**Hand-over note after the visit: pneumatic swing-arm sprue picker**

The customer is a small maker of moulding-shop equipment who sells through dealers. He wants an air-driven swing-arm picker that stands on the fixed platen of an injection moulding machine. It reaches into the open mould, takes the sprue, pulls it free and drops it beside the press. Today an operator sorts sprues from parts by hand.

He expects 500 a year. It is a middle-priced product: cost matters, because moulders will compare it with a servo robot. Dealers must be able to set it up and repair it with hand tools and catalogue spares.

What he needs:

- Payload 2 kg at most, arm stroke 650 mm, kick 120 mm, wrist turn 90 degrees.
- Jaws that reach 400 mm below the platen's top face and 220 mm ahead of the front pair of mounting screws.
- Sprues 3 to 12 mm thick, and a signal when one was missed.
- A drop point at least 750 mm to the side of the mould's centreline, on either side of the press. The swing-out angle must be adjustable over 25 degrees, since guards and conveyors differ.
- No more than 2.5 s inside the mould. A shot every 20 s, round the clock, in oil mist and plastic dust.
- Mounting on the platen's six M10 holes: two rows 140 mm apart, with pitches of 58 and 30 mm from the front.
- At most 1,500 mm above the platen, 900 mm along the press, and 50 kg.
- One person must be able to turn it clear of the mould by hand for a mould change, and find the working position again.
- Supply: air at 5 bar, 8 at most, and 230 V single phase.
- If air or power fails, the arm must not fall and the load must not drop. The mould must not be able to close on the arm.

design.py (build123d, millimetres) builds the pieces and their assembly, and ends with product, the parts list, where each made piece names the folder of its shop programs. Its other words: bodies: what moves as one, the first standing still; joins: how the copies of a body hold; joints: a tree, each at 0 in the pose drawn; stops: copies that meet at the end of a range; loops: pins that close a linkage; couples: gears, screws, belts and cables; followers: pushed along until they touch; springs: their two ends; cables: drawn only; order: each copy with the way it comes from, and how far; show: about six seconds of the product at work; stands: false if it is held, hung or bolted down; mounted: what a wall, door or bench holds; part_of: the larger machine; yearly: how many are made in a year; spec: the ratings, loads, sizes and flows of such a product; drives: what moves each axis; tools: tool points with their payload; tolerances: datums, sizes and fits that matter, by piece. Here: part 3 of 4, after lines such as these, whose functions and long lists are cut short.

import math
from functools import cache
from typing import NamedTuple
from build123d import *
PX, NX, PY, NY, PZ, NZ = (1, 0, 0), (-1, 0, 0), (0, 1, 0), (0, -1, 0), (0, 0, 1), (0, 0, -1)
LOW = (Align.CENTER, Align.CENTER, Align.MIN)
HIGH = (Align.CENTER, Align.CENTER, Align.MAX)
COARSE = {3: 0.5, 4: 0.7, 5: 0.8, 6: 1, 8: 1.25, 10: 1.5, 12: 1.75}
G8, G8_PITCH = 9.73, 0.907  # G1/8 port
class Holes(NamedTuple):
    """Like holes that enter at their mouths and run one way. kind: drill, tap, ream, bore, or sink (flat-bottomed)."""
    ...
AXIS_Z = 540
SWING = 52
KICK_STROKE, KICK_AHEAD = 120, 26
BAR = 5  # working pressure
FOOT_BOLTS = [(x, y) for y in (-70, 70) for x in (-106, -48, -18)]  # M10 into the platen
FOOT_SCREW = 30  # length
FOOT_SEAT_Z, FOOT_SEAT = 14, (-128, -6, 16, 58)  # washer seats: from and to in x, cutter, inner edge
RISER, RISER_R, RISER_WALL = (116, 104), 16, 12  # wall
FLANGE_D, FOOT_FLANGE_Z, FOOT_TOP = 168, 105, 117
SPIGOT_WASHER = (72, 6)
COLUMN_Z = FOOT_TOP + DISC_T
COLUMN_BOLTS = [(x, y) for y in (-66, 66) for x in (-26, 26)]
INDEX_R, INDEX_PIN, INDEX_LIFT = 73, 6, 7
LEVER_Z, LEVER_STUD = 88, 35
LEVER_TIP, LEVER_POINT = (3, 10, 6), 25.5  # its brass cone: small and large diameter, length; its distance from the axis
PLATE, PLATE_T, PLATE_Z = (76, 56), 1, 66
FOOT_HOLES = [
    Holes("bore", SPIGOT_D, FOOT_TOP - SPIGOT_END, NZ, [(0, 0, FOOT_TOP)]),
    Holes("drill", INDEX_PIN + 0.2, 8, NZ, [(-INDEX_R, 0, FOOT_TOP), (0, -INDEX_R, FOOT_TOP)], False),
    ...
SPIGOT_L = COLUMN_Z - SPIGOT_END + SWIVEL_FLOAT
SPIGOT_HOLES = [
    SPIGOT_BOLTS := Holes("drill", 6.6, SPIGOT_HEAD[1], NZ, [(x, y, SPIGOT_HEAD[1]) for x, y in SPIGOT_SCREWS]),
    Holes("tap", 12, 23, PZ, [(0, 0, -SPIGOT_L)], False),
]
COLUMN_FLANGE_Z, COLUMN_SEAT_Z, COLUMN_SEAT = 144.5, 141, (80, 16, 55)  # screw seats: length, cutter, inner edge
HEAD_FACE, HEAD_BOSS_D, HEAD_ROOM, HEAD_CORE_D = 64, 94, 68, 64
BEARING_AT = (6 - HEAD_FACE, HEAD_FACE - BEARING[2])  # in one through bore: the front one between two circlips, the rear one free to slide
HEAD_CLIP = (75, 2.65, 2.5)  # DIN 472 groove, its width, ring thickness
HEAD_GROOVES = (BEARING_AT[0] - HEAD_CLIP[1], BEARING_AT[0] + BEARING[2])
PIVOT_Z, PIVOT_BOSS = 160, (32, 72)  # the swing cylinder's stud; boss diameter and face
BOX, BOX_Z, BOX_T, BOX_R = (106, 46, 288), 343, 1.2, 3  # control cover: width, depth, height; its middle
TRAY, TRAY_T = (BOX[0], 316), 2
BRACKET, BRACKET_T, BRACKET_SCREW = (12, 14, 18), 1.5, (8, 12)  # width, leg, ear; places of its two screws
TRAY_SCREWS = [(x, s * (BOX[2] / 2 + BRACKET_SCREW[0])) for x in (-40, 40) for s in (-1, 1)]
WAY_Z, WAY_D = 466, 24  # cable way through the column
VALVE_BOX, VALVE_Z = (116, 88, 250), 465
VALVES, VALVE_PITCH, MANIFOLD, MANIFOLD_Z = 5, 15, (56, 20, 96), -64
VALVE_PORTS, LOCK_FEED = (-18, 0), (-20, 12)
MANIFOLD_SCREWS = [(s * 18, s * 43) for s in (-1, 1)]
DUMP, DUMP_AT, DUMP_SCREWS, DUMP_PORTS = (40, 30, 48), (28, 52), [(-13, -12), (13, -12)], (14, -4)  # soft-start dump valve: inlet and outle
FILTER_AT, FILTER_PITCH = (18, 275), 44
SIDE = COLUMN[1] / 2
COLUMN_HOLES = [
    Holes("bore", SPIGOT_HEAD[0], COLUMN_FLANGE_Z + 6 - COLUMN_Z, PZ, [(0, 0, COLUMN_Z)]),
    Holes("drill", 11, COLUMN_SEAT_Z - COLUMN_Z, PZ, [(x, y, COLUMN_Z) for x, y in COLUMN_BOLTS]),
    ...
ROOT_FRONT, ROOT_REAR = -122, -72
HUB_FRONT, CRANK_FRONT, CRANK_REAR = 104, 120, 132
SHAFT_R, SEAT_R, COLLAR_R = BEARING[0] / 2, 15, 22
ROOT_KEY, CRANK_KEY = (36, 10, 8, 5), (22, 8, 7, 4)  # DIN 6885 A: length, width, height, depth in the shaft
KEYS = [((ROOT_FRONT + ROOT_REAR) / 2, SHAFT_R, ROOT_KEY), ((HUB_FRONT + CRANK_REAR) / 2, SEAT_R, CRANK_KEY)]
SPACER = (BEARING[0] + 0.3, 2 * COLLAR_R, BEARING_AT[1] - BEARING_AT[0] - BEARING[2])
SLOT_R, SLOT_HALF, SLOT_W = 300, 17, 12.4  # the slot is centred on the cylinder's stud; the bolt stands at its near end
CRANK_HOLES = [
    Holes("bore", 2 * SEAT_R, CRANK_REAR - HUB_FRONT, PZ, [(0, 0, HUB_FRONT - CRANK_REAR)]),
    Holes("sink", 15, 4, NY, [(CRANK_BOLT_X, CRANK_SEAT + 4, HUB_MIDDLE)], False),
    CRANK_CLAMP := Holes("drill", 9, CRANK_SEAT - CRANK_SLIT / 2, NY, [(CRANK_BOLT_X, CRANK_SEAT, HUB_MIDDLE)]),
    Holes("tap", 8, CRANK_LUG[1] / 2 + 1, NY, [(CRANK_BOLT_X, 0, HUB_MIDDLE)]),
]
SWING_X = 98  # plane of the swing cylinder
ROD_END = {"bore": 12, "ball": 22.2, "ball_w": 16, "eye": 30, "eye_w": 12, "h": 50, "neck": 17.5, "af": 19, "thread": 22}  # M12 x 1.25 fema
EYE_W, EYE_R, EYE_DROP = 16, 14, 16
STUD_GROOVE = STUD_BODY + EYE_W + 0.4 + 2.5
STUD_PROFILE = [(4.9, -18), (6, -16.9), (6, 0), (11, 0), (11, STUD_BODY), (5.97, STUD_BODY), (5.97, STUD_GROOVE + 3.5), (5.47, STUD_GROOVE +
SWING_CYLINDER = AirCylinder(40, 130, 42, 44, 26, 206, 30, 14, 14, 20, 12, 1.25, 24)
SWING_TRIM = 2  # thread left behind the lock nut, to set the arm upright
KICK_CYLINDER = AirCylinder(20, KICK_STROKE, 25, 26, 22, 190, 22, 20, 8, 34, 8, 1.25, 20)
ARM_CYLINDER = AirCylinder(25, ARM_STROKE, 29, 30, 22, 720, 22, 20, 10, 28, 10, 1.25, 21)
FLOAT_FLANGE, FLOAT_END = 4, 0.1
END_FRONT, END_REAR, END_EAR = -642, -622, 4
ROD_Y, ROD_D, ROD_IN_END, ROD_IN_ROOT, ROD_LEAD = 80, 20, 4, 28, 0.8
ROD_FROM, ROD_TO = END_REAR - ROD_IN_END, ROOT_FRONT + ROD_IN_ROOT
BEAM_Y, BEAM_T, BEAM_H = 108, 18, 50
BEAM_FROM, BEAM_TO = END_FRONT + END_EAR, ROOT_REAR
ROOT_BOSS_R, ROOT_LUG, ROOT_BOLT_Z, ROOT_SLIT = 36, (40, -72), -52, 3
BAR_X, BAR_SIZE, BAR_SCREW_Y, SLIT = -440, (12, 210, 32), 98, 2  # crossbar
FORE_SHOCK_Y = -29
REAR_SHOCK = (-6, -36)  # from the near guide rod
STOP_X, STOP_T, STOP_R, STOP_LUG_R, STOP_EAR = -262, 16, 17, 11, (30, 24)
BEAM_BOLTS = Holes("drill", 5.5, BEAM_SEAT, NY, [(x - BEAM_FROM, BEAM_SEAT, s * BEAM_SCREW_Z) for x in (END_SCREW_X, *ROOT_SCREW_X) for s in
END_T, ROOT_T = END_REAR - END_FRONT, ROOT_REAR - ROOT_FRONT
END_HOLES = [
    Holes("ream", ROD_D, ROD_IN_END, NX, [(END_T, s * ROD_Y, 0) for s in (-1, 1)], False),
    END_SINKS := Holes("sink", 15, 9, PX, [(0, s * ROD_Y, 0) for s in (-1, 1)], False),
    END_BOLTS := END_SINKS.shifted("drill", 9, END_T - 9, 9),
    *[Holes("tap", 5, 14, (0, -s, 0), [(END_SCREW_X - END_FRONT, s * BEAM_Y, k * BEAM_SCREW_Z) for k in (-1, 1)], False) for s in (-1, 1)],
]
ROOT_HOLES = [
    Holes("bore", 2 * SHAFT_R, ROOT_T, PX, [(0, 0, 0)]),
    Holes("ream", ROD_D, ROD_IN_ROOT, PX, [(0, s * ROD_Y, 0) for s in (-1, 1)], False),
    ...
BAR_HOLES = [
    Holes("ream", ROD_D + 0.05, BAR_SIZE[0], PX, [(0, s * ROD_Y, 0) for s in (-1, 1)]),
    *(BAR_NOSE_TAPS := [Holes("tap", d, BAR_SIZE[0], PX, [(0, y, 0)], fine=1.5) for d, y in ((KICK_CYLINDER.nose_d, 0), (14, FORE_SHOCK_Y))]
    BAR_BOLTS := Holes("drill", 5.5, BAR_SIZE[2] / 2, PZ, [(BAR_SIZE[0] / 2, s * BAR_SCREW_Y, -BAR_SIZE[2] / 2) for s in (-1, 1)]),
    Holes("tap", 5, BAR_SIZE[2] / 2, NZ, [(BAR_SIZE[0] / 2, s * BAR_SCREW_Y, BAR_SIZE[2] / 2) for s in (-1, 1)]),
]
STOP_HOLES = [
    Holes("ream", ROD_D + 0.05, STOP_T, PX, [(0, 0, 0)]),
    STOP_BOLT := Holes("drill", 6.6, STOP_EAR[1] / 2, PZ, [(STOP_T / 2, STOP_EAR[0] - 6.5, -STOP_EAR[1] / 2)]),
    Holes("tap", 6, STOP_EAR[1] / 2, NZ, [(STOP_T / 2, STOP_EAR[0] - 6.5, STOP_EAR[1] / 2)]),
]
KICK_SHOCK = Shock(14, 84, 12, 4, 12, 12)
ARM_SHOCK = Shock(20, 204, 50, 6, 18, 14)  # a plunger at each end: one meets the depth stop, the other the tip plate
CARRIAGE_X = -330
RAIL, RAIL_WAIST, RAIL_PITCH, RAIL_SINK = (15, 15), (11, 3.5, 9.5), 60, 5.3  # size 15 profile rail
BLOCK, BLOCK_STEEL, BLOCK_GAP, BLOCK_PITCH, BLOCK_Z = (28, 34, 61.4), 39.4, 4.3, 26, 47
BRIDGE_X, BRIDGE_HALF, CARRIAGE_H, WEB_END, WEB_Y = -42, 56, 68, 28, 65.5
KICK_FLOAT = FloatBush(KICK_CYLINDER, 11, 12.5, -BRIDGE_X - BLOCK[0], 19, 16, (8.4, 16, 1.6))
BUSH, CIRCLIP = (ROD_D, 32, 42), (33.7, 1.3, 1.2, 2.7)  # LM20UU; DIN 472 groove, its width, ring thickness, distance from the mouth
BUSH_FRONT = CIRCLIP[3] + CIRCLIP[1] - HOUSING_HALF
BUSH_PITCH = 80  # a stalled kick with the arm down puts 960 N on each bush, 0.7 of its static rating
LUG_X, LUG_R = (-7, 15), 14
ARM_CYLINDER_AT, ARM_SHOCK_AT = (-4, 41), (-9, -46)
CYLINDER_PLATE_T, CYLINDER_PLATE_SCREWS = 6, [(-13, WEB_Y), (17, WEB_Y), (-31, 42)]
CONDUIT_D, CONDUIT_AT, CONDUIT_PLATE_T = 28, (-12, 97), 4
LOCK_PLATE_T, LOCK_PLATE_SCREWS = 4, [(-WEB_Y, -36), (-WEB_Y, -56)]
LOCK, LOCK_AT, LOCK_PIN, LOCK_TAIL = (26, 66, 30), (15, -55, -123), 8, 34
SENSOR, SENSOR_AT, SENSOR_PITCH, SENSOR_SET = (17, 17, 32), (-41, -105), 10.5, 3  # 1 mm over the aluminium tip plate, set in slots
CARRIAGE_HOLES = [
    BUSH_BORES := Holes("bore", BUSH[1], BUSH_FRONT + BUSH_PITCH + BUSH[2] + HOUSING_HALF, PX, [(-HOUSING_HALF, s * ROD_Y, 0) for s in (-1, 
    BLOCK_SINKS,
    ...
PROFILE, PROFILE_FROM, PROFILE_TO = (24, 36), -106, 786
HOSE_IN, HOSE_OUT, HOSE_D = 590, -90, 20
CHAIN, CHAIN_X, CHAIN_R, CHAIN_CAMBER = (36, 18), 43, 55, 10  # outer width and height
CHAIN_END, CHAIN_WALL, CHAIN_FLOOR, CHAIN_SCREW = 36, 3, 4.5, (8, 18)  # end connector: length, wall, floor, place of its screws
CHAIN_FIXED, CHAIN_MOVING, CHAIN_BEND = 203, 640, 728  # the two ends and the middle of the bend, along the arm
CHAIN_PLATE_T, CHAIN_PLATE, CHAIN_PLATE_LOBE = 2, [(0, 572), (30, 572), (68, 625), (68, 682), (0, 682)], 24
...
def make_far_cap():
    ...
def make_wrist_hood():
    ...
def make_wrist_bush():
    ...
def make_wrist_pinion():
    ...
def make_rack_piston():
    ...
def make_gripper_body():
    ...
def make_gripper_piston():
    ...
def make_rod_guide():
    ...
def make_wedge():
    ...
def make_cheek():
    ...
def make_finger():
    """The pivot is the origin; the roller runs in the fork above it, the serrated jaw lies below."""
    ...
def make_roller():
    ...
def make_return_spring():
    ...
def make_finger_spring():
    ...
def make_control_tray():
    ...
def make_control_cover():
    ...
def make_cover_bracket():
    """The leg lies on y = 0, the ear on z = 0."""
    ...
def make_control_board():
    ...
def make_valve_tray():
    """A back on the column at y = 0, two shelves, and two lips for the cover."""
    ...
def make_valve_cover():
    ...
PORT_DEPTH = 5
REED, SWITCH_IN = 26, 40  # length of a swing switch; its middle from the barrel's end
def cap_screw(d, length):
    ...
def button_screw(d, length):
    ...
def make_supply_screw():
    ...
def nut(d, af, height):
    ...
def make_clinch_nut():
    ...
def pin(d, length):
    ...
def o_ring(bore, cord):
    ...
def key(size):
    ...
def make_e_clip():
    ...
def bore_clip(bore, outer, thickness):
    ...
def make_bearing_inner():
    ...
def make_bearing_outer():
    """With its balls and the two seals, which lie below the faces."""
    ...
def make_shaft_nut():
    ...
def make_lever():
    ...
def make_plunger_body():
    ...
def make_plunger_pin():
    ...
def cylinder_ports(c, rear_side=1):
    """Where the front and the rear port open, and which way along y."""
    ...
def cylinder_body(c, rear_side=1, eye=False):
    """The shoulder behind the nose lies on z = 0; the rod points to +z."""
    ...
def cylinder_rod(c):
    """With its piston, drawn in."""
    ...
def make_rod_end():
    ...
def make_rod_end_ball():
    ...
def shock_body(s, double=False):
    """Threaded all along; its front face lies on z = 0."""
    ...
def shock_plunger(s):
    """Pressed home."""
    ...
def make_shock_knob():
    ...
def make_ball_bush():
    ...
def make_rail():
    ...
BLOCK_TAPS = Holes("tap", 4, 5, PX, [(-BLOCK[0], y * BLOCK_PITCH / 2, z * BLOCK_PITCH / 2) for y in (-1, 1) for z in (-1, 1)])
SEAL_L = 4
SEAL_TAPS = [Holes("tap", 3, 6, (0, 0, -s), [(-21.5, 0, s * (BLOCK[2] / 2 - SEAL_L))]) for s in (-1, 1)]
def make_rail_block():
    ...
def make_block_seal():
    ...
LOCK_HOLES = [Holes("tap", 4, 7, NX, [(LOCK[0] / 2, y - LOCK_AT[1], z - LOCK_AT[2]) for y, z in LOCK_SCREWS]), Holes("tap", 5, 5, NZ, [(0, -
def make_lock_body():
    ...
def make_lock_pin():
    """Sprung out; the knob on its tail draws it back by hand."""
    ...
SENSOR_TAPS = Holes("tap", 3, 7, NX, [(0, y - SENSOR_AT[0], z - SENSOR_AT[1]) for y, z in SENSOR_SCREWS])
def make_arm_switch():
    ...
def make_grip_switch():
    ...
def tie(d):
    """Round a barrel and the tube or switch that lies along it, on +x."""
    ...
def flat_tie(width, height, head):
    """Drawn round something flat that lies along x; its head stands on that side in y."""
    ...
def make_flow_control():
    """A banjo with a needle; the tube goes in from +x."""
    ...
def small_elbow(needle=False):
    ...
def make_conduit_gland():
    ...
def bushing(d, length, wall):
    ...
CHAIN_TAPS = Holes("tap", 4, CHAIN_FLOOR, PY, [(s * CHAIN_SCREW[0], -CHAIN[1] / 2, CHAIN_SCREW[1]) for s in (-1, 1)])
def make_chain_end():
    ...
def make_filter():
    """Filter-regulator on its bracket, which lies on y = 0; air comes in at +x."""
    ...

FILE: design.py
def make_manifold():
    with BuildPart() as body:
        block((-MANIFOLD[0] / 2, MANIFOLD[0] / 2), (0, MANIFOLD[1]), (-MANIFOLD[2] / 2, MANIFOLD[2] / 2))
        heads = Holes("sink", 9.5, MANIFOLD[1] - 10, NY, [(x, MANIFOLD[1], z) for x, z in MANIFOLD_SCREWS], False)
        pierce(heads, heads.shifted("drill", 5.5, MANIFOLD[1]))
        rod(15, 18, (-MANIFOLD[0] / 2, 12, 0), NX)  # inlet elbow
        rod(15, 24, (-38, 12, -4), PZ)
        rod(8, 12, (-38, 12, 20), NZ, Mode.SUBTRACT)
        rod(9, 8, (*LOCK_FEED, MANIFOLD[2] / 2), PZ)
        rod(4, 8, (*LOCK_FEED, MANIFOLD[2] / 2), PZ, Mode.SUBTRACT)
        for z in (-16, 16):  # silencers
            rod(12, 20, (MANIFOLD[0] / 2, 10, z), PX)
    return body.part


def make_valve(tube, outlets=2):
    with BuildPart() as body:
        block((-30, 20), (0, 26), (-7, 7))
        for xs in ((20, 44), (-54, -30)):
            block(xs, (2, 32), (-7.2, 7.2))
        for x in VALVE_PORTS[:outlets]:
            rod(11, 8, (x, 26, 0), PY)
            rod(tube, 8, (x, 34, 0), NY, Mode.SUBTRACT)
    return body.part


GAUGE_PORT = Holes("tap", G8, PORT_DEPTH + 3, NZ, [(0, DUMP[1] / 2, DUMP[2] / 2)], fine=G8_PITCH)  # on the inlet side


def make_dump_valve():
    """It lies on y = 0; both tubes go in from -x."""
    with BuildPart() as body:
        block((-DUMP[0] / 2, DUMP[0] / 2), (0, DUMP[1]), (-DUMP[2] / 2, DUMP[2] / 2))
        block((-2, 20), (DUMP[1], DUMP[1] + 28), (-2, 22))  # coil
        rod(14, 18, (0, DUMP[1] / 2, -DUMP[2] / 2), NZ)  # silencer
        for z in DUMP_PORTS:
            rod(14, 12, (-DUMP[0] / 2, 12, z), NX)
            rod(8, 12, (-DUMP[0] / 2, 12, z), NX, Mode.SUBTRACT)
        heads = Holes("sink", 9.5, DUMP[1] - 10, NY, [(x, DUMP[1], z) for x, z in DUMP_SCREWS], False)
        pierce(heads, heads.shifted("drill", 5.5, DUMP[1]), GAUGE_PORT)
    return body.part


def make_pressure_switch():
    with BuildPart() as body:
        turned([(G8 / 2, -PORT_DEPTH), (G8 / 2, 0), (8, 0), (8, 26), (6, 28)])
        hexagon(17, 10)
    return body.part


TERMINAL_TAPS = Holes("tap", 3, 4, NY, [(0, 0, s * TERMINAL_PITCH) for s in (-1, 1)])


def make_mains_terminal():
    with BuildPart() as body:
        block((-TERMINAL[0] / 2, TERMINAL[0] / 2), (-TERMINAL[1], 0), (-TERMINAL[2] / 2, TERMINAL[2] / 2))
        pierce(TERMINAL_TAPS, Holes("drill", 4.5, 4, PY, [(s * 4.5, -TERMINAL[1], k * TERMINAL_PITCH) for s in (-1, 1) for k in (-1, 0, 1)]))
    return body.part


SUPPLY_TAPS = Holes("tap", 3, 2.5, NY, [(s * SUPPLY_PITCH / 2, 0, 0) for s in (-1, 1)])


def make_power_supply():
    with BuildPart() as body:
        block((-SUPPLY[0] / 2, SUPPLY[0] / 2), (-SUPPLY[1], 0), (-SUPPLY[2] / 2, SUPPLY[2] / 2))
        block((SUPPLY[0] / 2 - 14, SUPPLY[0]), (-SUPPLY[1], -16), (-30, 30), Mode.SUBTRACT)  # terminals
        pierce(SUPPLY_TAPS, Holes("drill", 4, 1, PY, [(-7 + 9 * (i - 2.5), -SUPPLY[1], 10 * (k - 1.5)) for i in range(6) for k in range(4)]),
               Holes("drill", 5, 2, PY, [(SUPPLY[0] / 2 - 7, -16, SUPPLY_TERMINALS * k) for k in range(-2, 3)]))
    return body.part

def snap_in(size, depth):
    """The body of a panel part, with a barb each side behind the panel."""
    block((-size[0] / 2 + 0.1, size[0] / 2 - 0.1), (-size[1] / 2 + 0.1, size[1] / 2 - 0.1), (-depth, 0))
    for s in (-1, 1):
        extrude(outline([(s * (size[1] / 2 - 0.2), -BOX_T), (s * (size[1] / 2 + 0.4), -BOX_T), (s * (size[1] / 2 - 0.2), -BOX_T - 4)], plane=Plane.YZ), 5, both=True)


def make_rocker_switch():
    with BuildPart() as body:
        block((-12.5, 12.5), (-15.5, 15.5), (0, 2.2))
        snap_in(ROCKER_CUT, 17)
        extrude(outline([(-12, 2), (12, 2), (12, 6.5), (0, 3.6), (-12, 3.2)], plane=Plane.YZ), 9.5, both=True)
        for x in (-5.5, 5.5):
            for y in (0, 10):
                block((x - 3.15, x + 3.15), (y - 0.4, y + 0.4), (-26, -17))
    return body.part


def make_alarm_lamp():
    with BuildPart() as body:
        Box(*ALARM, 2.5, align=LOW)
        snap_in(ALARM_CUT, 9)
        add(make_alarm_lens(), mode=Mode.SUBTRACT)
    return body.part


def make_alarm_lens():
    with BuildPart() as lens:
        for rim, high in ((0, 2.4), (1, 0.8)):  # the rim lies behind the frame
            with BuildSketch(Plane.XY.offset(0.6)):
                RectangleRounded(ALARM[0] - 13 + 2 * rim, ALARM[1] - 7 + 2 * rim, 7 + rim)
            extrude(amount=high)
    return lens.part


def panel_part(d, head, high, depth):
    with BuildPart() as body:
        turned([(d / 2, -depth), (d / 2, 0), (head / 2, 0), (head / 2, 0.6 * high), (0.36 * head, high)])
    return body.part


def panel_socket(d):
    with BuildPart() as body:
        turned([(d / 2, -11), (d / 2, 0), (d / 2 + 1.5, 0), (d / 2 + 1.5, 2), (d / 2, 2), (d / 2, 7)])
        rod(d - 3, 6, (0, 0, 7), NZ, Mode.SUBTRACT)
        block((d / 2 - 2.5, d / 2 - 1), (-1, 1), (0, 7))  # key
    return body.part


BUZZER_TAPS = Holes("tap", 3, 7.5, NZ, [(x - GRILLE_AT[0], z - GRILLE_AT[1], 0) for x, z in BUZZER_SCREWS])


def make_buzzer():
    with BuildPart() as body:
        Box(48, 48, BUZZER_TAPS.depth, align=HIGH)
        fillet(body.edges().filter_by(Axis.Z), 4)
        Cylinder(21, 14, align=HIGH)
        Cylinder(19, 2, align=HIGH, mode=Mode.SUBTRACT)
        pierce(BUZZER_TAPS)
    return body.part


# ================================================================ places
def at(place, *point):
    """A point of a place, in the product's frame."""
    return [round(k, 3) for k in (place * Pos(*point)).position]


def way(place, direction):
    return [round(k, 5) for k in (place * Pos(*direction)).position - place.position]


def set_on(origin, x_dir, z_dir):
    return Location(Plane(origin=tuple(origin), x_dir=tuple(x_dir), z_dir=tuple(z_dir)))


def heads(place, *sets, over=0):
    """Places for the screws of those holes, with their heads so far short of the mouths."""
    return [place * facing(Vector(m) - Vector(h.way) * over, tuple(-k for k in h.way)) for h in sets for m in h.mouths]


PLATEN = Pos(0, 0, FOOT_SCREW - FOOT_SEAT_Z - 2)  # the press's top face: the foot screws go this far into it
ALONG_X = Plane.YZ.location
DISC, SPIGOT = PLATEN * Pos(0, 0, FOOT_TOP), PLATEN * Pos(0, 0, COLUMN_Z)
PLUNGER = PLATEN * Pos(-INDEX_R, 0, COLUMN_FLANGE_Z)
LEVER = PLATEN * set_on((0, LEVER_POINT + LEVER_STUD, LEVER_Z), PX, PY)
HEAD = PLATEN * Pos(0, 0, AXIS_Z) * ALONG_X
FRAME = PLATEN * Pos(0, 0, AXIS_Z) * Rot(-SWING, 0, 0)
SHAFT, CRANK = FRAME * ALONG_X, FRAME * Pos(CRANK_REAR, 0, 0) * ALONG_X
ROOT, END, CROSSBAR = FRAME * Pos(ROOT_FRONT, 0, 0), FRAME * Pos(END_FRONT, 0, 0), FRAME * Pos(BAR_X, 0, 0)
BEAMS = [FRAME * Rot(turn, 0, 0) * Pos(BEAM_FROM, BEAM_Y, 0) for turn in (180, 0)]
KICK_STOP = FRAME * Pos(STOP_X, -ROD_Y, 0)
CARRIAGE = FRAME * Pos(CARRIAGE_X, 0, 0)
DEPTH_STOP, WRIST = CARRIAGE * Pos(0, 0, DEPTH_TOP), CARRIAGE * Pos(0, 0, WRIST_TOP)
GRIP = WRIST * Pos(0, 0, GRIPPER_TOP)
RACK = WRIST * set_on((RACK_X, -RACK_STROKE / 2, RACK_Z), PX, PY)
FINGERS = [GRIP * Rot(0, 0, turn) * Pos(FINGER_AT[0], 0, FINGER_AT[1]) for turn in (0, 180)]
CHEEKS = [GRIP * Rot(0, 0, turn) * Pos(0, CHEEK_Y, 0) for turn in (0, 180)]
SWING_PIN = FRAME * Pos(SWING_X, *slot_point(-SLOT_HALF)) * ALONG_X
STUD = PLATEN * Pos(PIVOT_BOSS[1] - 2, 0, PIVOT_Z) * ALONG_X
PIVOT = Vector(at(PLATEN, SWING_X, 0, PIVOT_Z))
STRUT = SWING_PIN.position - PIVOT
SWING_OUT = STRUT.length - SLOT_R  # how far the swing cylinder's rod stands out
SWING_BARREL = set_on(PIVOT + STRUT.normalized() * (SWING_CYLINDER.length + EYE_DROP), PX, STRUT)
KICK_BARREL = CROSSBAR * ALONG_X
ARM_BARREL = CARRIAGE * set_on((*ARM_CYLINDER_AT, -CARRIAGE_H), PY, NZ)
KICK_END, ARM_END = CARRIAGE * set_on((-BLOCK[0], 0, 0), PY, NX), WRIST * Pos(*ARM_CYLINDER_AT, TIP_CHANNEL[1])
FORE_SHOCK = FRAME * Pos(CARRIAGE_X + BRIDGE_X - KICK_AHEAD - KICK_SHOCK.cap, FORE_SHOCK_Y, 0) * ALONG_X
BACK_SHOCK = KICK_STOP * Pos(-KICK_SHOCK.cap, *REAR_SHOCK) * ALONG_X
DOWN_SHOCK = CARRIAGE * Pos(*ARM_SHOCK_AT, ARM_SHOCK_Z)
UP_SHOCK = DOWN_SHOCK * facing((0, 0, -ARM_SHOCK.length), NZ)
ARM_LOCK = CARRIAGE * Pos(*LOCK_AT)
CHAIN_ENDS = [CARRIAGE * Pos(CHAIN_X, y, z) for y, z in ((CHAIN_Y - 2 * CHAIN_R, CHAIN_FIXED), (CHAIN_Y, CHAIN_MOVING))]
CONTROL = PLATEN * Pos(0, -SIDE, BOX_Z)
COVER = CONTROL * Pos(0, -TRAY_T, 0)
PANEL = COVER * Pos(0, -BOX[1], 0) * Plane.XZ.location
PCB = CONTROL * Pos(0, -STANDOFF[1], 0) * Plane.XZ.location
COVER_BRACKETS = [COVER * Pos(x, 0, math.copysign(BOX[2] / 2, z)) * Rot(0, 0 if z > 0 else 180, 0) for x, z in TRAY_SCREWS]
EARTHS = [CONTROL * facing((EARTH_AT[0], 0, EARTH_AT[1]), NY), COVER * Pos(*COVER_EARTH_AT, -BOX[2] / 2)]
VALVE = PLATEN * Pos(0, SIDE, VALVE_Z)
UNDER = [VALVE * facing((x, SOCKET_Y, -VALVE_BOX[2] / 2), NZ) for x, _ in SOCKETS]
DUMP_VALVE = VALVE * Pos(DUMP_AT[0], VALVE_T, DUMP_AT[1])
AIR_SWITCH = DUMP_VALVE * Pos(*GAUGE_PORT.mouths[0])
BANK = VALVE * Pos(0, VALVE_T, MANIFOLD_Z)
STATIONS = [BANK * Pos(0, MANIFOLD[1], (k - VALVES // 2) * VALVE_PITCH) for k in range(VALVES)]
FILTER = PLATEN * Pos(FILTER_AT[0], SIDE, FILTER_AT[1])
GLANDS = [VALVE * Pos(*GLAND_AT, VALVE_BOX[2] / 2), CARRIAGE * Pos(*CONDUIT_AT, CARRIAGE_H + CONDUIT_PLATE_T)]
BUNDLE = CARRIAGE * set_on(BUNDLE_AT, Vector(PY).cross(Vector(BUNDLE_WAY)), BUNDLE_WAY)
TUBE_TURN = 140  # where the tube lies on the arm cylinder, from +x
FLOWS = [barrel * set_on(port, outlet, (0, side, 0)) for barrel, c, rear, outlets in ((SWING_BARREL, SWING_CYLINDER, 1, (NZ, PZ)), (KICK_BARREL, KICK_CYLINDER, 1, (PX, PZ)), (ARM_BARREL, ARM_CYLINDER, -1, (NZ, PZ)))
         for (port, side), outlet in zip(cylinder_ports(c, rear), outlets)]
WRIST_FLOWS = [WRIST * set_on((RACK_X, s * (WRIST_HALF + CAP_T), CAP_PORT_Z), PX, (0, s, 0)) for s in (-1, 1)]
ELBOWS = [GRIP * set_on(GRIP_PORT, PZ, PX) * Rot(0, 0, 55), ARM_LOCK * set_on(LOCK_HOLES[1].mouths[0], NX, PZ)]
SWITCH_TIES = [SWING_BARREL * Pos(0, 0, z) * Rot(0, 0, 50) for z in (-SWITCH_IN, SWITCH_IN - SWING_CYLINDER.length)]
SWING_SWITCHES = [p * Pos((SWING_CYLINDER.tube + TUBE) / 2, 0, -REED / 2) for p in SWITCH_TIES]

if __name__ == "__main__":
    washer10, washer12 = sleeve(10.5, 20, 2), sleeve(13, 24, 2.5)
    bearing_inner, bearing_outer, guide_rod, beam, ball_bush, circlip = make_bearing_inner(), make_bearing_outer(), make_guide_rod(), make_beam(), make_ball_bush(), bore_clip(28.4, CIRCLIP[0], CIRCLIP[2])
    kick_shock, kick_plunger, shock_knob = shock_body(KICK_SHOCK), shock_plunger(KICK_SHOCK), make_shock_knob()
    rail_block, block_seal, wrist_bush, cheek, finger, roller = make_rail_block(), make_block_seal(), make_wrist_bush(), make_cheek(), make_finger(), make_roller()
    flow_control, elbow, gland, grommet, valve, bracket = make_flow_control(), small_elbow(), make_conduit_gland(), bushing(WAY_D, 6, 2), make_valve(TUBE), make_cover_bracket()
    arm_tie, kick_tie, swing_switch, clinch_nut, supply_screw = tie(ARM_CYLINDER.tube), tie(KICK_CYLINDER.tube), pin(TUBE, REED), make_clinch_nut(), make_supply_screw()
    rack_ring, cap_ring, pivot_pin, roller_pin = o_ring(*RACK_RING), o_ring(*CAP_RING), pin(4, 24), pin(3, 18)
    standoff, small_socket, chain_end, shock_nut = sleeve(3, *STANDOFF), panel_socket(16), make_chain_end(), nut(14, 19, 6)
    head_circlip, bush_spacer, bumper, wrist_flow = bore_clip(63, HEAD_CLIP[0], HEAD_CLIP[2]), make_bush_spacer(), pin(*BUMPER), small_elbow(needle=True)
    assembly = Compound(children=[
        PLATEN * make_foot(),  # Foot-1
        *[PLATEN * Pos(x, y, FOOT_SEAT_Z) * washer10 for x, y in FOOT_BOLTS],  # Foot washer
        *[PLATEN * Pos(x, y, FOOT_SEAT_Z + 2) * cap_screw(10, FOOT_SCREW) for x, y in FOOT_BOLTS],  # Foot screw
        PLATEN * Pos(0, -RISER[1] / 2, PLATE_Z) * make_name_plate(),  # Name plate-1
        *[p * button_screw(3, 6) for p in heads(PLATEN, PLATE_TAPS, over=PLATE_T)],  # Name plate screw
        DISC * make_swivel_disc(),  # Swivel disc-1
        SPIGOT * make_spigot(),  # Spigot-1
        *[p * cap_screw(6, 20) for p in heads(SPIGOT, SPIGOT_BOLTS)],  # Spigot screw
        SPIGOT * Pos(0, 0, -SPIGOT_L - SPIGOT_WASHER[1]) * make_spigot_washer(),  # Spigot washer-1
        heads(SPIGOT, SPIGOT_HOLES[1], over=SPIGOT_WASHER[1])[0] * cap_screw(12, 25),  # Spigot end screw-1
        LEVER * make_lever(),  # Swivel lever-1
        PLATEN * make_column(),  # Column-1
        *[PLATEN * Pos(x, y, COLUMN_SEAT_Z) * washer10 for x, y in COLUMN_BOLTS],  # Column washer
        *[PLATEN * Pos(x, y, COLUMN_SEAT_Z + 2) * cap_screw(10, 25) for x, y in COLUMN_BOLTS],  # Column screw
        PLUNGER * make_plunger_body(),  # Index plunger-1
        PLUNGER * make_plunger_pin(),  # Index pin-1
        *[HEAD * Pos(0, 0, z) * bearing_outer for z in BEARING_AT],  # Bearing outer ring
        *[HEAD * Pos(0, 0, z) * bearing_inner for z in BEARING_AT],  # Bearing inner ring
        *[HEAD * Pos(0, 0, z) * head_circlip for z in (BEARING_AT[0] - HEAD_CLIP[2], HEAD_GROOVES[1])],  # Head circlip
        SHAFT * make_swing_shaft(),  # Swing shaft-1
        SHAFT * Pos(0, 0, BEARING_AT[1] - SPACER[2]) * make_bearing_spacer(),  # Bearing spacer-1
        SHAFT * Pos(0, 0, HEAD_FACE) * make_shaft_nut(),  # Shaft nut-1
        SHAFT * set_on((0, SHAFT_R - ROOT_KEY[3], KEYS[0][0]), PZ, PY) * key(ROOT_KEY),  # Root key-1
        SHAFT * set_on((0, SEAT_R - CRANK_KEY[3], KEYS[1][0]), PZ, PY) * key(CRANK_KEY),  # Crank key-1
        CRANK * make_crank(),  # Crank-1
        heads(CRANK, CRANK_CLAMP)[0] * cap_screw(8, 25),  # Crank screw-1
        STUD * make_pivot_stud(),  # Pivot stud-1
        STUD * Pos(0, 0, STUD_GROOVE - 2.5) * washer12,  # Pivot washer-1
        STUD * Pos(0, 0, STUD_GROOVE) * make_e_clip(),  # Pivot clip-1
        SWING_BARREL * cylinder_body(SWING_CYLINDER, eye=True),  # Swing cylinder-1
        SWING_BARREL * Pos(0, 0, SWING_OUT) * cylinder_rod(SWING_CYLINDER),  # Swing rod-1
        SWING_BARREL * Pos(0, 0, SWING_OUT + SWING_CYLINDER.out + SWING_TRIM) * nut(12, 18, 6),  # Swing rod nut-1
        set_on(SWING_PIN.position, PX, STRUT) * make_rod_end(),  # Rod end-1
        SWING_PIN * make_rod_end_ball(),  # Rod end ball-1
        SWING_PIN * Pos(0, 0, ROD_END["ball_w"] / 2) * make_pin_spacer(),  # Pin spacer-1
        SWING_PIN * facing((0, 0, -ROD_END["ball_w"] / 2), NZ) * cap_screw(12, 60),  # Swing bolt-1
        SWING_PIN * Pos(0, 0, CRANK_REAR - SWING_X) * washer12,  # Swing bolt washer-1
        SWING_PIN * Pos(0, 0, CRANK_REAR - SWING_X + 2.5) * nut(12, 18, 10.8),  # Swing bolt nut-1
        *[p * swing_switch for p in SWING_SWITCHES],  # Swing switch
        *[p * tie(SWING_CYLINDER.tube) for p in SWITCH_TIES],  # Switch tie
        ROOT * make_root_bracket(),  # Root bracket-1
        heads(ROOT, ROOT_CLAMP)[0] * cap_screw(10, 50),  # Root clamp screw-1
        ROOT * facing((ROOT_T / 2, ROOT_LUG[0] / 2 - 2, ROOT_BOLT_Z), PY) * nut(10, 16, 8.4),  # Root clamp nut-1
        *[FRAME * Pos(ROD_FROM, s * ROD_Y, 0) * ALONG_X * guide_rod for s in (-1, 1)],  # Guide rod
        *[p * cap_screw(8, 25) for p in heads(ROOT, ROOT_BOLTS)],  # Root rod screw
        END * make_end_plate(),  # End plate-1
        *[p * cap_screw(8, 20) for p in heads(END, END_BOLTS)],  # End rod screw
        *[p * beam for p in BEAMS],  # Beam
        *[p * cap_screw(5, 20) for b in BEAMS for p in heads(b, BEAM_BOLTS)],  # Beam screw
        CROSSBAR * make_crossbar(),  # Crossbar-1
        *[p * cap_screw(5, 30) for p in heads(CROSSBAR, BAR_BOLTS)],  # Crossbar screw
        KICK_BARREL * cylinder_body(KICK_CYLINDER),  # Kick cylinder-1
        KICK_BARREL * Pos(0, 0, KICK_AHEAD) * cylinder_rod(KICK_CYLINDER),  # Kick rod-1
        KICK_BARREL * Pos(0, 0, BAR_SIZE[0]) * nut(22, 27, 7),  # Nose nut-1
        KICK_END * make_kick_float_bush(),  # Kick float bush-1
        KICK_END * Pos(0, 0, KICK_FLOAT.wall + FLOAT_END) * sleeve(*KICK_FLOAT.washer),  # Kick rod washer-1
        KICK_END * Pos(0, 0, KICK_FLOAT.wall + FLOAT_END + KICK_FLOAT.washer[2]) * nut(8, 13, 4),  # Kick rod nut-1
        *[FRAME * Pos(x, 0, 0) * ALONG_X * Rot(0, 0, 90) * kick_tie for x in KICK_TIES_X],  # Kick tie
        *[p * kick_shock for p in (FORE_SHOCK, BACK_SHOCK)],  # Kick shock absorber
        *[p * kick_plunger for p in (FORE_SHOCK * Pos(0, 0, KICK_SHOCK.stroke), BACK_SHOCK)],  # Kick shock plunger
        *[p * facing((0, 0, -KICK_SHOCK.length), NZ) * shock_knob for p in (FORE_SHOCK, BACK_SHOCK)],  # Kick shock knob
        *[p * shock_nut for p in (CROSSBAR * facing((0, FORE_SHOCK_Y, 0), NX), CARRIAGE * facing((LUG_X[0] + 2, REAR_SHOCK[0] - ROD_Y, REAR_SHOCK[1]), NX))],  # Kick shock nut
        KICK_STOP * make_kick_stop(),  # Kick stop-1
        heads(KICK_STOP, STOP_BOLT)[0] * cap_screw(6, 20),  # Kick stop screw-1
        CARRIAGE * make_carriage(),  # Carriage-1
        *[CARRIAGE * Pos(BUSH_FRONT + k * BUSH_PITCH, s * ROD_Y, 0) * ALONG_X * ball_bush for k in (1, 0) for s in (-1, 1)],  # Ball bush
        *[CARRIAGE * Pos(BUSH_FRONT + BUSH[2], s * ROD_Y, 0) * ALONG_X * bush_spacer for s in (-1, 1)],  # Bush spacer
        *[CARRIAGE * Pos(BUSH_FRONT - CIRCLIP[2], s * ROD_Y, 0) * ALONG_X * circlip for s in (-1, 1)],  # Bush circlip
        *[CARRIAGE * Pos(0, 0, s * BLOCK_Z) * rail_block for s in (-1, 1)],  # Rail block
        *[CARRIAGE * Pos(0, 0, s * BLOCK_Z + z) * block_seal for s in (-1, 1) for z in (-BLOCK[2] / 2, BLOCK[2] / 2 - SEAL_L)],  # Rail block seal
        *[p * button_screw(3, 8) for s in (-1, 1) for p in heads(CARRIAGE * Pos(0, 0, s * BLOCK_Z), *SEAL_TAPS, over=SEAL_L)],  # Seal screw
        *[p * cap_screw(4, 12) for p in heads(CARRIAGE, BLOCK_BOLTS)],  # Block screw
        CARRIAGE * Pos(0, 0, -CARRIAGE_H - CYLINDER_PLATE_T) * make_cylinder_plate(),  # Cylinder plate-1
        *[p * cap_screw(5, 16) for p in heads(CARRIAGE, CYLINDER_TAPS, over=CYLINDER_PLATE_T)],  # Cylinder plate screw
        ARM_BARREL * cylinder_body(ARM_CYLINDER, -1),  # Arm cylinder-1
        ARM_BARREL * cylinder_rod(ARM_CYLINDER),  # Arm rod-1
        ARM_BARREL * Pos(0, 0, CYLINDER_PLATE_T) * nut(22, 27, 7),  # Nose nut-2
        ARM_END * make_arm_float_bush(),  # Arm float bush-1
        ARM_END * Pos(0, 0, ARM_FLOAT.wall + FLOAT_END) * washer10,  # Arm rod washer-1
        ARM_END * Pos(0, 0, ARM_FLOAT.wall + FLOAT_END + ARM_FLOAT.washer[2]) * nut(10, 16, 5),  # Arm rod nut-1
        *[CARRIAGE * Pos(*ARM_CYLINDER_AT, z) * Rot(0, 0, TUBE_TURN) * arm_tie for z in TIES_Z],  # Arm tie
        DOWN_SHOCK * shock_body(ARM_SHOCK, double=True),  # Arm shock absorber-1
        *[p * shock_plunger(ARM_SHOCK) for p in (DOWN_SHOCK * Pos(0, 0, ARM_SHOCK.stroke), UP_SHOCK)],  # Arm shock plunger
        CARRIAGE * Pos(*ARM_SHOCK_AT, CARRIAGE_H) * nut(20, 24, 6),  # Arm shock nut-1
        CARRIAGE * Pos(0, 0, CARRIAGE_H) * make_conduit_plate(),  # Conduit plate-1
        *[p * cap_screw(5, 12) for p in heads(CARRIAGE, CONDUIT_TAPS, over=CONDUIT_PLATE_T)],  # Conduit plate screw
        CARRIAGE * Pos(WEB_END, 0, 0) * make_lock_plate(),  # Lock plate-1
        *[p * cap_screw(5, 12) for p in heads(CARRIAGE, LOCK_TAPS, over=LOCK_PLATE_T)],  # Lock plate screw
        ARM_LOCK * make_lock_body(),  # Lock cylinder-1
        ARM_LOCK * facing((0, 0, 0), PY) * make_lock_pin(),  # Lock pin-1
        *[p * cap_screw(4, 10) for p in heads(ARM_LOCK, LOCK_HOLES[0], over=LOCK_PLATE_T)],  # Lock screw
        CARRIAGE * Pos(WEB_END, *SENSOR_AT) * make_arm_switch(),  # Arm switch-1
        *[p * button_screw(3, 10) for p in heads(CARRIAGE * Pos(WEB_END, *SENSOR_AT), SENSOR_TAPS, over=LOCK_PLATE_T)],  # Arm switch screw
        CARRIAGE * make_chain_bracket(),  # Chain bracket-1
        *[p * button_screw(5, 12) for p in heads(CARRIAGE, LEG_TAPS, over=TROUGH_T)],  # Chain bracket screw
        CARRIAGE * Pos(CHAIN_X, CHAIN_OUT - TROUGH_T / 2, TROUGH_TIE_Z) * flat_tie(2 * CHAIN_SCREW[0] - 2, TROUGH_T, -1),  # Trough tie-1
        BUNDLE * flat_tie(4 * LANE, LANE, 1),  # Tube tie-1
        *[p * chain_end for p in CHAIN_ENDS],  # Chain end
        *[p * button_screw(4, 6) for end in CHAIN_ENDS for p in heads(end, CHAIN_TAPS, over=CHAIN_PLATE_T)],  # Chain screw
        CARRIAGE * make_arm_profile(),  # Arm profile-1
        *[p * bushing(HOSE_D, 3, 1) for p in heads(CARRIAGE, HOSE_WAYS)],  # Arm grommet
        CARRIAGE * Pos(0, 0, PROFILE_TO) * make_rail(),  # Arm rail-1
        *[p * cap_screw(4, 16) for p in heads(CARRIAGE, RAIL_TAPS, over=RAIL[1] - RAIL_SINK)],  # Rail screw
        CARRIAGE * Pos(0, -PROFILE[1] / 2, 0) * make_chain_plate(),  # Chain plate-1
        *[p * button_screw(4, 10) for p in heads(CARRIAGE, CHAIN_PLATE_TAPS, over=CHAIN_PLATE_T)],  # Chain plate screw
        DEPTH_STOP * make_depth_stop(),  # Depth stop-1
        *[p * cap_screw(5, 16) for p in heads(DEPTH_STOP, DEPTH_TAPS, over=16 + (RAIL_WAIST[0] - DEPTH_BLOCK[1]) / 2)],  # Depth stop screw
        WRIST * make_tip_plate(),  # Tip plate-1
        *[p * cap_screw(5, 16) for p in heads(WRIST, TIP_BOLTS)],  # Tip screw
        WRIST * make_wrist_housing(),  # Wrist housing-1
        *[p * cap_screw(5, 20) for p in heads(WRIST, WRIST_TAPS, over=TIP_PLATE_T)],  # Wrist screw
        *[WRIST * Pos(0, 0, z) * wrist_bush for z in (WRIST_LIP - WRIST_H, -WRIST_BUSH[2])],  # Wrist bush
        WRIST * Pos(0, 0, RACK_Z) * make_wrist_pinion(),  # Wrist pinion-1
        RACK * make_rack_piston(),  # Rack piston-1
        *[RACK * Pos(0, 0, s * RACK_RING_AT) * rack_ring for s in (-1, 1)],  # Rack seal
        *[p * bumper for p in heads(RACK, *RACK_HOLES, over=-BUMPER_SEAT[1])],  # Rack bumper
        WRIST * Pos(0, -WRIST_HALF, 0) * make_near_cap(),  # Near cap-1
        WRIST * Pos(0, WRIST_HALF, 0) * make_far_cap(),  # Far cap-1
        *[WRIST * facing((RACK_X, s * (WRIST_HALF + CAP_GROOVE[2] / 2), RACK_Z), PY) * cap_ring for s in (-1, 1)],  # Cap seal
        *[p * cap_screw(4, 12) for p in heads(WRIST, *CAP_TAPS, over=CAP_T)],  # Cap screw
        WRIST * make_wrist_hood(),  # Wrist hood-1
        *[p * button_screw(3, 6) for p in heads(WRIST, HOOD_TAPS, over=HOOD_T)],  # Hood screw
        GRIP * make_gripper_body(),  # Gripper body-1

        GRIP * facing((-PINION_FLAT[0] - 10, 0, -SHANK / 2), NX) * cap_screw(5, 10),  # Gripper clamp screw-1
        GRIP * Pos(0, 0, PISTON_Z) * make_gripper_piston(),  # Gripper piston-1
        GRIP * Pos(0, 0, PISTON_Z + PISTON_RING_AT) * o_ring(*PISTON_RING),  # Piston seal-1
        GRIP * Pos(0, 0, MAGNET_Z) * pin(*MAGNET),  # Piston magnet-1
        GRIP * Pos(0, 0, GUIDE[2] - GRIPPER[2]) * make_return_spring(),  # Return spring-1
        GRIP * Pos(0, 0, -GRIPPER[2]) * make_rod_guide(),  # Rod guide-1
        GRIP * Pos(0, 0, WEDGE_Z) * make_wedge(),  # Wedge-1
        *[p * cheek for p in CHEEKS],  # Cheek
        *[p * button_screw(3, 25) for c in CHEEKS for p in heads(c, CHEEK_BOLTS)],  # Cheek screw
        *[p * finger for p in FINGERS],  # Finger
        *[p * facing((0, -12, 0), PY) * pivot_pin for p in FINGERS],  # Pivot pin
        *[p * facing((ROLLER_AT[0], -ROLLER[2] / 2, ROLLER_AT[1]), PY) * roller for p in FINGERS],  # Roller
        *[p * facing((ROLLER_AT[0], -9, ROLLER_AT[1]), PY) * roller_pin for p in FINGERS],  # Roller pin
        FINGERS[1] * facing((FINGER_SPRING_SEAT, 0, FINGER_SPRING_Z), NX) * make_finger_spring(),  # Finger spring-1
        GRIP * Pos(0, GRIPPER[1] / 2, GRIP_SWITCH_Z) * make_grip_switch(),  # Grip switch-1
        heads(GRIP, SWITCH_TAP, over=GRIP_SWITCH[1])[0] * button_screw(3, 12),  # Grip switch screw-1
        *[p * flow_control for p in FLOWS],  # Flow control
        *[p * wrist_flow for p in WRIST_FLOWS],  # Wrist flow control
        *[p * elbow for p in ELBOWS],  # Elbow
        CONTROL * make_control_tray(),  # Control tray-1
        *[CONTROL * facing((x, 0, z), NY) * standoff for x, z in BOARD_SCREWS],  # Standoff
        *[p * sleeve(4, *EARTH_POST) for p in EARTHS],  # Earth post
        PCB * make_control_board(),  # Control board-1
        *[PCB * Pos(x, z, BOARD[2]) * button_screw(3, 6) for x, z in BOARD_SCREWS],  # Board screw
        *[p * Pos(0, 0, EARTH_POST[1]) * button_screw(4, 6) for p in EARTHS],  # Earth screw
        COVER * Pos(0, 0, SUPPLY_Z) * make_power_supply(),  # Power supply-1
        COVER * Pos(TERMINAL_AT[0], 0, TERMINAL_AT[1]) * make_mains_terminal(),  # Mains terminal-1
        *[p * supply_screw for p in heads(CONTROL, *TRAY_HOLES)],  # Supply screw
        *[p * bracket for p in COVER_BRACKETS],  # Cover bracket
        *[p * facing((0, -BRACKET_T, BRACKET_SCREW[0]), NY) * button_screw(5, 12) for p in COVER_BRACKETS],  # Control tray screw
        COVER * make_control_cover(),  # Control cover-1
        *[p * facing((0, -BRACKET_SCREW[1], -BOX_T), NZ) * clinch_nut for p in COVER_BRACKETS],  # Clinch nut
        *[p * Pos(0, -BRACKET_SCREW[1], BRACKET_T) * button_screw(4, 6) for p in COVER_BRACKETS],  # Control cover screw
        PANEL * Pos(*ROCKER_AT) * make_rocker_switch(),  # Rocker switch-1
        PANEL * Pos(*LAMP_AT) * panel_part(8, 11, 3, 18),  # Power lamp-1
        PANEL * facing((*LAMP_AT, -BOX_T), NZ) * nut(8, 11, 3),  # Lamp nut-1
        PANEL * Pos(*FUSE_AT) * panel_part(12, 21, 9, 28),  # Fuse holder-1
        PANEL * facing((*FUSE_AT, -BOX_T), NZ) * nut(12, 15, 2.5),  # Fuse nut-1
        PANEL * Pos(0, ALARM_Z) * make_alarm_lamp(),  # Alarm lamp-1
        PANEL * Pos(0, ALARM_Z) * make_alarm_lens(),  # Alarm lens-1
        PANEL * Pos(*GRILLE_AT, -BOX_T) * make_buzzer(),  # Buzzer-1
        *[PANEL * Pos(x, z) * button_screw(3, 8) for x, z in BUZZER_SCREWS],  # Buzzer screw
        UNDER[0] * small_socket,  # Pendant socket-1
        UNDER[1] * panel_socket(20),  # Press socket-1
        UNDER[2] * small_socket,  # Mains socket-1
        *[p * facing((0, 0, -VALVE_T), NZ) * nut(16, 19, 3) for p in UNDER[::2]],  # Socket nut
        UNDER[1] * facing((0, 0, -VALVE_T), NZ) * nut(20, 23, 3),  # Press socket nut-1
        VALVE * make_valve_tray(),  # Valve tray-1
        *[p * button_screw(5, 12) for p in heads(PLATEN, VALVE_TAPS, over=VALVE_T)],  # Valve tray screw
        *[VALVE * facing((x, VALVE_FRONT - VALVE_T, z), NY) * clinch_nut for x, z in VALVE_COVER_SCREWS],  # Clinch nut
        BANK * make_manifold(),  # Manifold-1
        STATIONS[0] * valve,  # Solenoid valve-1
        STATIONS[2] * make_valve(4),  # Small solenoid valve-1
        STATIONS[3] * make_valve(4, outlets=1),  # Three-way solenoid valve-1
        *[STATIONS[k] * valve for k in (4, 1)],  # Double solenoid valve
        DUMP_VALVE * make_dump_valve(),  # Dump valve-1
        AIR_SWITCH * make_pressure_switch(),  # Pressure switch-1
        *[p * cap_screw(5, 20) for p in heads(PLATEN, MANIFOLD_TAPS, DUMP_TAPS, over=VALVE_T + 10)],  # Manifold screw
        VALVE * make_valve_cover(),  # Valve cover-1
        *[VALVE * facing((x, VALVE_BOX[1], z), PY) * button_screw(4, 6) for x, z in VALVE_COVER_SCREWS],  # Valve cover screw
        *[p * grommet for p in (COVER * facing((0, 0, WAY_Z - BOX_Z), NY), VALVE * facing((0, VALVE_T, WAY_Z - VALVE_Z), PY), *[VALVE * facing((*w, -VALVE_BOX[2] / 2), NZ) for w in (AIR_IN_AT, SWING_WAY_AT)])],  # Grommet
        *[p * gland for p in GLANDS],  # Conduit gland
        *[p * facing((0, 0, -t), NZ) * nut(32, 37, 5) for p, t in zip(GLANDS, (VALVE_T, CONDUIT_PLATE_T))],  # Gland nut
        FILTER * make_filter(),  # Filter regulator-1
        *[p * button_screw(5, 12) for p in heads(PLATEN, FILTER_TAPS, over=3)],  # Filter screw
    ])


# ================================================================ product
def made(material, finish, **more):
    return {"material": material, "finish": finish, **more}


def bought(name, finish=None, material=None, grams=None, threads=(), **more):
    words = {"finish": finish, "material": material, "grams": grams, "threads": list(threads), **more}
    return {"bought": name, **{k: v for k, v in words.items() if v}}


def thread(male, d, pitch, start, end):
    """start and end: points, or heights on z."""
    ends = [list(p) if isinstance(p, (tuple, Vector)) else [0, 0, p] for p in (start, end)]
    return {"male": male, "d": d, "pitch": pitch, "from": ends[0], "to": ends[1]}


def tapped(*sets):
    return [thread(False, h.d, h.pitch, m, Vector(m) + Vector(h.way) * h.depth) for h in sets for m in h.mouths]


def lock_nut(d, pitch, af, height, grams, material="steel", finish="zinc steel"):
    return bought(f"thin hexagon nut M{d}x{pitch}, {af} across flats", finish, material, grams, [thread(False, d, pitch, 0, height)])


def air_cylinder(label, c, grams, rear_side=1, nose=True):
    name = f"round air cylinder {c.bore} x {c.stroke}, cushioned, magnetic piston, {math.pi / 40 * c.bore ** 2 * BAR:.0f} N at {BAR} bar"
    ports = [thread(False, G8, G8_PITCH, p, Vector(p) - Vector(0, side * (PORT_DEPTH + 1), 0)) for p, side in cylinder_ports(c, rear_side)]
    return {f"{label} cylinder": bought(name, "aluminium", "stainless steel 304 and aluminium", grams[0], [thread(True, c.nose_d, 1.5, 0, c.nose)] * nose + ports),
            f"{label} rod": bought(name, "chrome", "steel C45", grams[1], [thread(True, c.thread, c.pitch, c.out, c.out + c.threaded)])}


def shock_absorber(label, s, grams, finish, kind):
    name = f"hydraulic shock absorber M{s.d}x1.5, {kind}, stroke {s.stroke}, spring return"
    return {f"{label} shock absorber": bought(name, "blackened steel", "steel", grams[0], [thread(True, s.d, 1.5, 0, -s.length)]), f"{label} shock plunger": bought(name, finish, "steel", grams[1])}


def copies(*names):
    """"Pin" is Pin-1, "Pin*3" is Pin-1 to Pin-3, "Pin*3:4" is Pin-3 and Pin-4; "Pin-2" and "@group" stand as they are."""
    out = []
    for name in names:
        piece, _, count = name.partition("*")
        first, _, last = count.rpartition(":")
        out += [f"{piece}-{k}" for k in range(int(first or 1), int(last) + 1)] if count else [name if name[-1].isdigit() or name[0] == "@" else f"{name}-1"]
    return out


def put(names, place=None, side=None, travel=60, **more):
    return {"put": copies(*names.split(", ")), **({"from": way(place, side), "travel": travel} if side else {}), **more}


def group(name, *steps):
    return {"group": name, "steps": list(steps)}


def joint(name, kind, on, moves, place, point, axis, span=None, **more):
    return {"name": name, "type": kind, "on": on, "moves": moves, "at": at(place, *point), "axis": way(place, axis), **({"range": list(span)} if span else {}), **more}


def run(body, place, *points):
    """Points of a cable on one body: x, y, z and, where it is set, the heading."""
    return [(body, Vector(at(place, *p[:3])), Vector(way(place, p[3])).normalized() if p[3:] else None) for p in points]


def cable(d, finish, *runs):
    """Where no heading is set, it follows the arc through the point and its two neighbours."""
    points, through = [p for r in runs for p in r], []
    for k, (body, here, heading) in enumerate(points):
        if heading is None:
            before, after = here - points[k - 1][1], points[k + 1][1] - here
            heading = (before.normalized() * after.length + after.normalized() * before.length).normalized()
        through.append([body, [round(v, 3) for v in here], [round(v, 4) for v in heading]])
    return {"d": d, "finish": finish, "through": through}


WHITE, ANODISED, BLACK, ZINC = "#eef0ee paint", "aluminium", "blackened steel", "zinc steel"
BLUE, DARK, YELLOW, GREEN = "#1f86d8 plastic", "black plastic", "#c9c23a plastic", "#3f9a78 plastic"
BEARING_NAME, RAIL_NAME = "ball bearing 6207-2RS, 35 x 72 x 17, 25.7 kN", "profile rail 15, 880 long, with two standard carriages, 11.4 kN"
PLUNGER_NAME, ROD_END_NAME = "index plunger M10x1 with pull ring, pin 6, travel 7", "spherical rod end SI12, female thread M12x1.25, 19 kN"
LOCK_NAME, ALARM_NAME = "lock air cylinder 14 x 7 with an 8 mm through rod, single acting, 52 N at 5 bar, sprung out with 26 N", "LED alarm lamp 24 V 1 W, snap-in"
VALVE_NAME = "valve terminal with five pneumatic solenoid valves, two coils each, 24 V DC 1.6 W: two 5/3 closed centre, two 5/3 exhaust centre, one 3/2 with an inlet check valve"
PIECES = {
    "Foot": made("cast iron", WHITE), "Name plate": made("aluminium 5052-H32", "#16302c paint"), "Swivel disc": made("mild steel S235", BLACK), "Spigot": made("steel C45", "steel"),
    "Spigot washer": made("mild steel S235", ZINC), "Column": made("aluminium A356", WHITE), "Swing shaft": made("steel C45", BLACK), "Bearing spacer": made("mild steel S235", "steel"),
    "Crank": made("ductile iron", WHITE), "Pin spacer": made("free-cutting steel 11SMnPb30", BLACK), "Pivot stud": made("alloy steel 42CrMo4", BLACK),
    "Root bracket": made("aluminium A356", WHITE), "Guide rod": made("hardened shaft steel", "chrome"), "End plate": made("aluminium A356", WHITE), "Beam": made("aluminium 6063-T6", WHITE),
    "Crossbar": made("aluminium 6061-T6", ANODISED), "Kick stop": made("aluminium 6061-T6", "dark grey anodised aluminium"), "Carriage": made("aluminium A356", WHITE),
    "Cylinder plate": made("mild steel S235", ZINC), "Conduit plate": made("mild steel S235", WHITE), "Lock plate": made("mild steel S235", "dark grey paint"), "Chain bracket": made("steel DC01", WHITE),
    "Arm profile": made("aluminium 6063-T6", ANODISED), "Chain plate": made("steel DC01", WHITE), "Depth stop": made("aluminium 6061-T6", ANODISED), "Tip plate": made("aluminium 6061-T6", ANODISED),
    "Wrist housing": made("aluminium 6061-T6", "dark grey anodised aluminium"), "Near cap": made("aluminium 6061-T6", ANODISED), "Far cap": made("aluminium 6061-T6", ANODISED),
    "Wrist hood": made("aluminium 5052-H32", ANODISED), "Wrist bush": made("phosphor bronze", "bronze"), "Wrist pinion": made("alloy steel 42CrMo4", "steel"), "Rack piston": made("alloy steel 42CrMo4", "steel"),
    "Gripper body": made("aluminium 6061-T6", ANODISED), "Rod guide": made("phosphor bronze", "bronze"), "Cheek": made("stainless steel 304", "stainless steel"),
    "Gripper piston": made("brass C360", "brass", threads=[thread(True, 5, COARSE[5], -PISTON_ROD, -PISTON_ROD - PISTON_STUD)]), "Wedge": made("alloy steel 42CrMo4", "steel", threads=tapped(*WEDGE_HOLES)),
    "Finger": made("steel C45", "nickel"), "Roller": made("bearing steel 100Cr6", "steel"), "Return spring": made("spring steel", "steel"), "Finger spring": made("spring steel", "steel"),
    "Control tray": made("steel DC01", WHITE), "Control cover": made("steel DC01", WHITE), "Cover bracket": made("steel DC01", ZINC), "Control board": made("FR4", "green"),
    "Valve tray": made("steel DC01", WHITE), "Valve cover": made("steel DC01", WHITE), "Bush spacer": made("aluminium 6061-T6", "aluminium"),
    **{f"{label} float bush": made("steel C45", BLACK, threads=tapped(size.thread)) for label, size in (("Kick", KICK_FLOAT), ("Arm", ARM_FLOAT))},
}
for label, piece in PIECES.items():
    piece["folder"] = label.lower().replace(" ", "_")
for label, thread_of in (("Column", tapped(PIVOT_TAP)), ("Crossbar", tapped(*BAR_NOSE_TAPS)), ("Carriage", tapped(BACK_SHOCK_TAP, DOWN_SHOCK_TAP)),
                         ("Pivot stud", [thread(True, 12, COARSE[12], 0, STUD_PROFILE[0][1])])):
    PIECES[label]["threads"] = thread_of
STANDARD = {
    "ISO4762 M10x30": ["Foot screw"], "ISO4762 M10x25": ["Column screw"], "ISO4762 M10x50": ["Root clamp screw"], "ISO4762 M12x25": ["Spigot end screw"],
    "ISO4762 M12x60": ["Swing bolt"], "ISO4762 M8x25": ["Root rod screw", "Crank screw"], "ISO4762 M8x20": ["End rod screw"], "ISO4762 M6x20": ["Spigot screw", "Kick stop screw"],
    "ISO4762 M5x30": ["Crossbar screw"], "ISO4762 M5x20": ["Beam screw", "Wrist screw", "Manifold screw"], "ISO4762 M5x16": ["Cylinder plate screw", "Tip screw", "Depth stop screw"],
    "ISO4762 M5x12": ["Conduit plate screw", "Lock plate screw"], "ISO4762 M5x10": ["Gripper clamp screw"],
    "ISO4762 M4x16": ["Rail screw"], "ISO4762 M4x12": ["Block screw", "Cap screw"], "ISO4762 M4x10": ["Lock screw"],
    "ISO7380 M5x12": ["Chain bracket screw", "Control tray screw", "Valve tray screw", "Filter screw"], "ISO7380 M4x10": ["Chain plate screw"],
    "ISO7380 M4x6": ["Chain screw", "Control cover screw", "Valve cover screw", "Earth screw"], "ISO7380 M3x25": ["Cheek screw"], "ISO7380 M3x12": ["Grip switch screw"], "ISO7380 M3x10": ["Arm switch screw"], "ISO7380 M3x8": ["Seal screw", "Buzzer screw"],
    "ISO7380 M3x6": ["Name plate screw", "Hood screw", "Board screw"], "ISO10642 M3x4": ["Supply screw"],
    "ISO7089 M10": ["Foot washer", "Column washer", "Arm rod washer"], "ISO7089 M8": ["Kick rod washer"], "ISO7089 M12": ["Pivot washer", "Swing bolt washer"], "DIN6799 9": ["Pivot clip"],
    "ISO4032 M12": ["Swing bolt nut"], "ISO4032 M10": ["Root clamp nut"], "ISO4035 M12x1.25": ["Swing rod nut"], "ISO4035 M8": ["Kick rod nut"], "ISO4035 M10x1.25": ["Arm rod nut"],
    "ISO2338 4x24": ["Pivot pin"], "ISO2338 3x18": ["Roller pin"], "ORING 16x2": ["Rack seal"], "ORING 22x1.5": ["Cap seal"], "ORING 13x1.5": ["Piston seal"], "MAGNET 8x3": ["Piston magnet"],
    "STANDOFF M3x8": ["Standoff"], "STANDOFF M4x8": ["Earth post"], "CLINCH M4": ["Clinch nut"],
}
# Medium thread lock goes on the spigot's screws, the crank's, the pivot stud, the swing bolt, the wedge, and every screw of frame, carriage, arm, wrist and gripper.
BLACK_SCREWS = ("Foot screw", "Swing bolt", "Root clamp screw", "End rod screw", "Root rod screw", "Beam screw", "Crossbar screw", "Block screw", "Kick stop screw", "Name plate screw", "Gripper clamp screw")
BRIGHT_SCREWS = ("Column screw", "Control tray screw", "Control cover screw", "Buzzer screw", "Chain screw", "Cheek screw")
PIECES |= {label: bought(name, BLACK if label in BLACK_SCREWS else ZINC if label in BRIGHT_SCREWS else None) for name, labels in STANDARD.items() for label in labels}
PIECES |= {
    "Swivel lever": bought("adjustable clamping lever M12 x 35 with a 90 degree brass tip, lever 92 mm, zinc", "black paint", "zinc", 210, [thread(True, 12, COARSE[12], 0, LEVER_TIP[2] - LEVER_STUD)]),
    "Index plunger": bought(PLUNGER_NAME, BLACK, "steel", 12, [thread(True, 10, 1, 0, -15)]), "Index pin": bought(PLUNGER_NAME, ZINC, "steel", 13),
    "Bearing outer ring": bought(BEARING_NAME, "ground steel", "bearing steel", 200), "Bearing inner ring": bought(BEARING_NAME, "ground steel", "bearing steel", 90),
    "Shaft nut": bought("slotted lock nut KM7, M35x1.5, self-locking", BLACK, "steel", 60, [thread(False, 35, 1.5, 0, 8)]),
    "Root key": bought("parallel key DIN6885 A 10 x 8 x 36", "steel", "steel C45", 21), "Crank key": bought("parallel key DIN6885 A 8 x 7 x 22", "steel", "steel C45", 9),
    **air_cylinder("Swing", SWING_CYLINDER, (720, 320), nose=False), **air_cylinder("Kick", KICK_CYLINDER, (190, 95)), **air_cylinder("Arm", ARM_CYLINDER, (520, 490), -1),
    "Rod end": bought(ROD_END_NAME, ZINC, "steel", 81, [thread(False, 12, SWING_CYLINDER.pitch, -ROD_END["h"], ROD_END["thread"] - ROD_END["h"])]), "Rod end ball": bought(ROD_END_NAME, "chrome", "bearing steel", 26),
    **shock_absorber("Kick", KICK_SHOCK, (66, 8), BLACK, "15 J"), **shock_absorber("Arm", ARM_SHOCK, (340, 30), "chrome", "double-ended, 60 J"),
    "Nose nut": lock_nut(22, 1.5, 27, 7, 14), "Kick shock nut": lock_nut(14, 1.5, 19, 6, 8, finish=BLACK), "Arm shock nut": lock_nut(20, 1.5, 24, 6, 9, finish=BLACK),
    "Ball bush": bought("linear ball bush 20 x 32 x 42, standard, 882 N, static 1370 N", "ground steel", "bearing steel", 87),
    "Bush circlip": bought("internal circlip DIN472 32 x 1.2", BLACK, "spring steel", 2.3, flexible=True),
    "Head circlip": bought("internal circlip DIN472 72 x 2.5", BLACK, "spring steel", 18, flexible=True),
    "Rack bumper": bought("polyurethane bumper 8 x 4, 90 Shore A", "#c9a23a plastic", "TPU", 0.25),
    "Wrist flow control": bought("one-way flow control elbow M5, meter-out, with lock nut, 4 mm tube, 10 bar", DARK, "brass and PBT", 8, [thread(True, 5, COARSE[5], 0, -4)]),
    "Dump valve": bought("pneumatic soft-start and dump solenoid valve 3/2, normally closed, 8 mm tube, 24 V DC 1.6 W, with silencer", "grey plastic", "aluminium and PA6", 230, tapped(GAUGE_PORT)),
    "Pressure switch": bought("air pressure switch G1/8, opens under 4.4 bar, 24 V 2 A", "brass", "brass and PBT", 40, [thread(True, G8, G8_PITCH, 0, -PORT_DEPTH)]),
    "Mains terminal": bought("screw terminal block, 3 poles, finger-safe, 250 V 10 A, with M3 inserts", "grey plastic", "PA6 V0", 9, tapped(TERMINAL_TAPS)),
    "Arm rail": bought(RAIL_NAME, "ground steel", "bearing steel", 1276), "Rail block": bought(RAIL_NAME, "ground steel", "bearing steel", 176, tapped(BLOCK_TAPS, *SEAL_TAPS)),
    "Rail block seal": bought(RAIL_NAME, "#8c1f2b plastic", "acetal (POM)", 2),
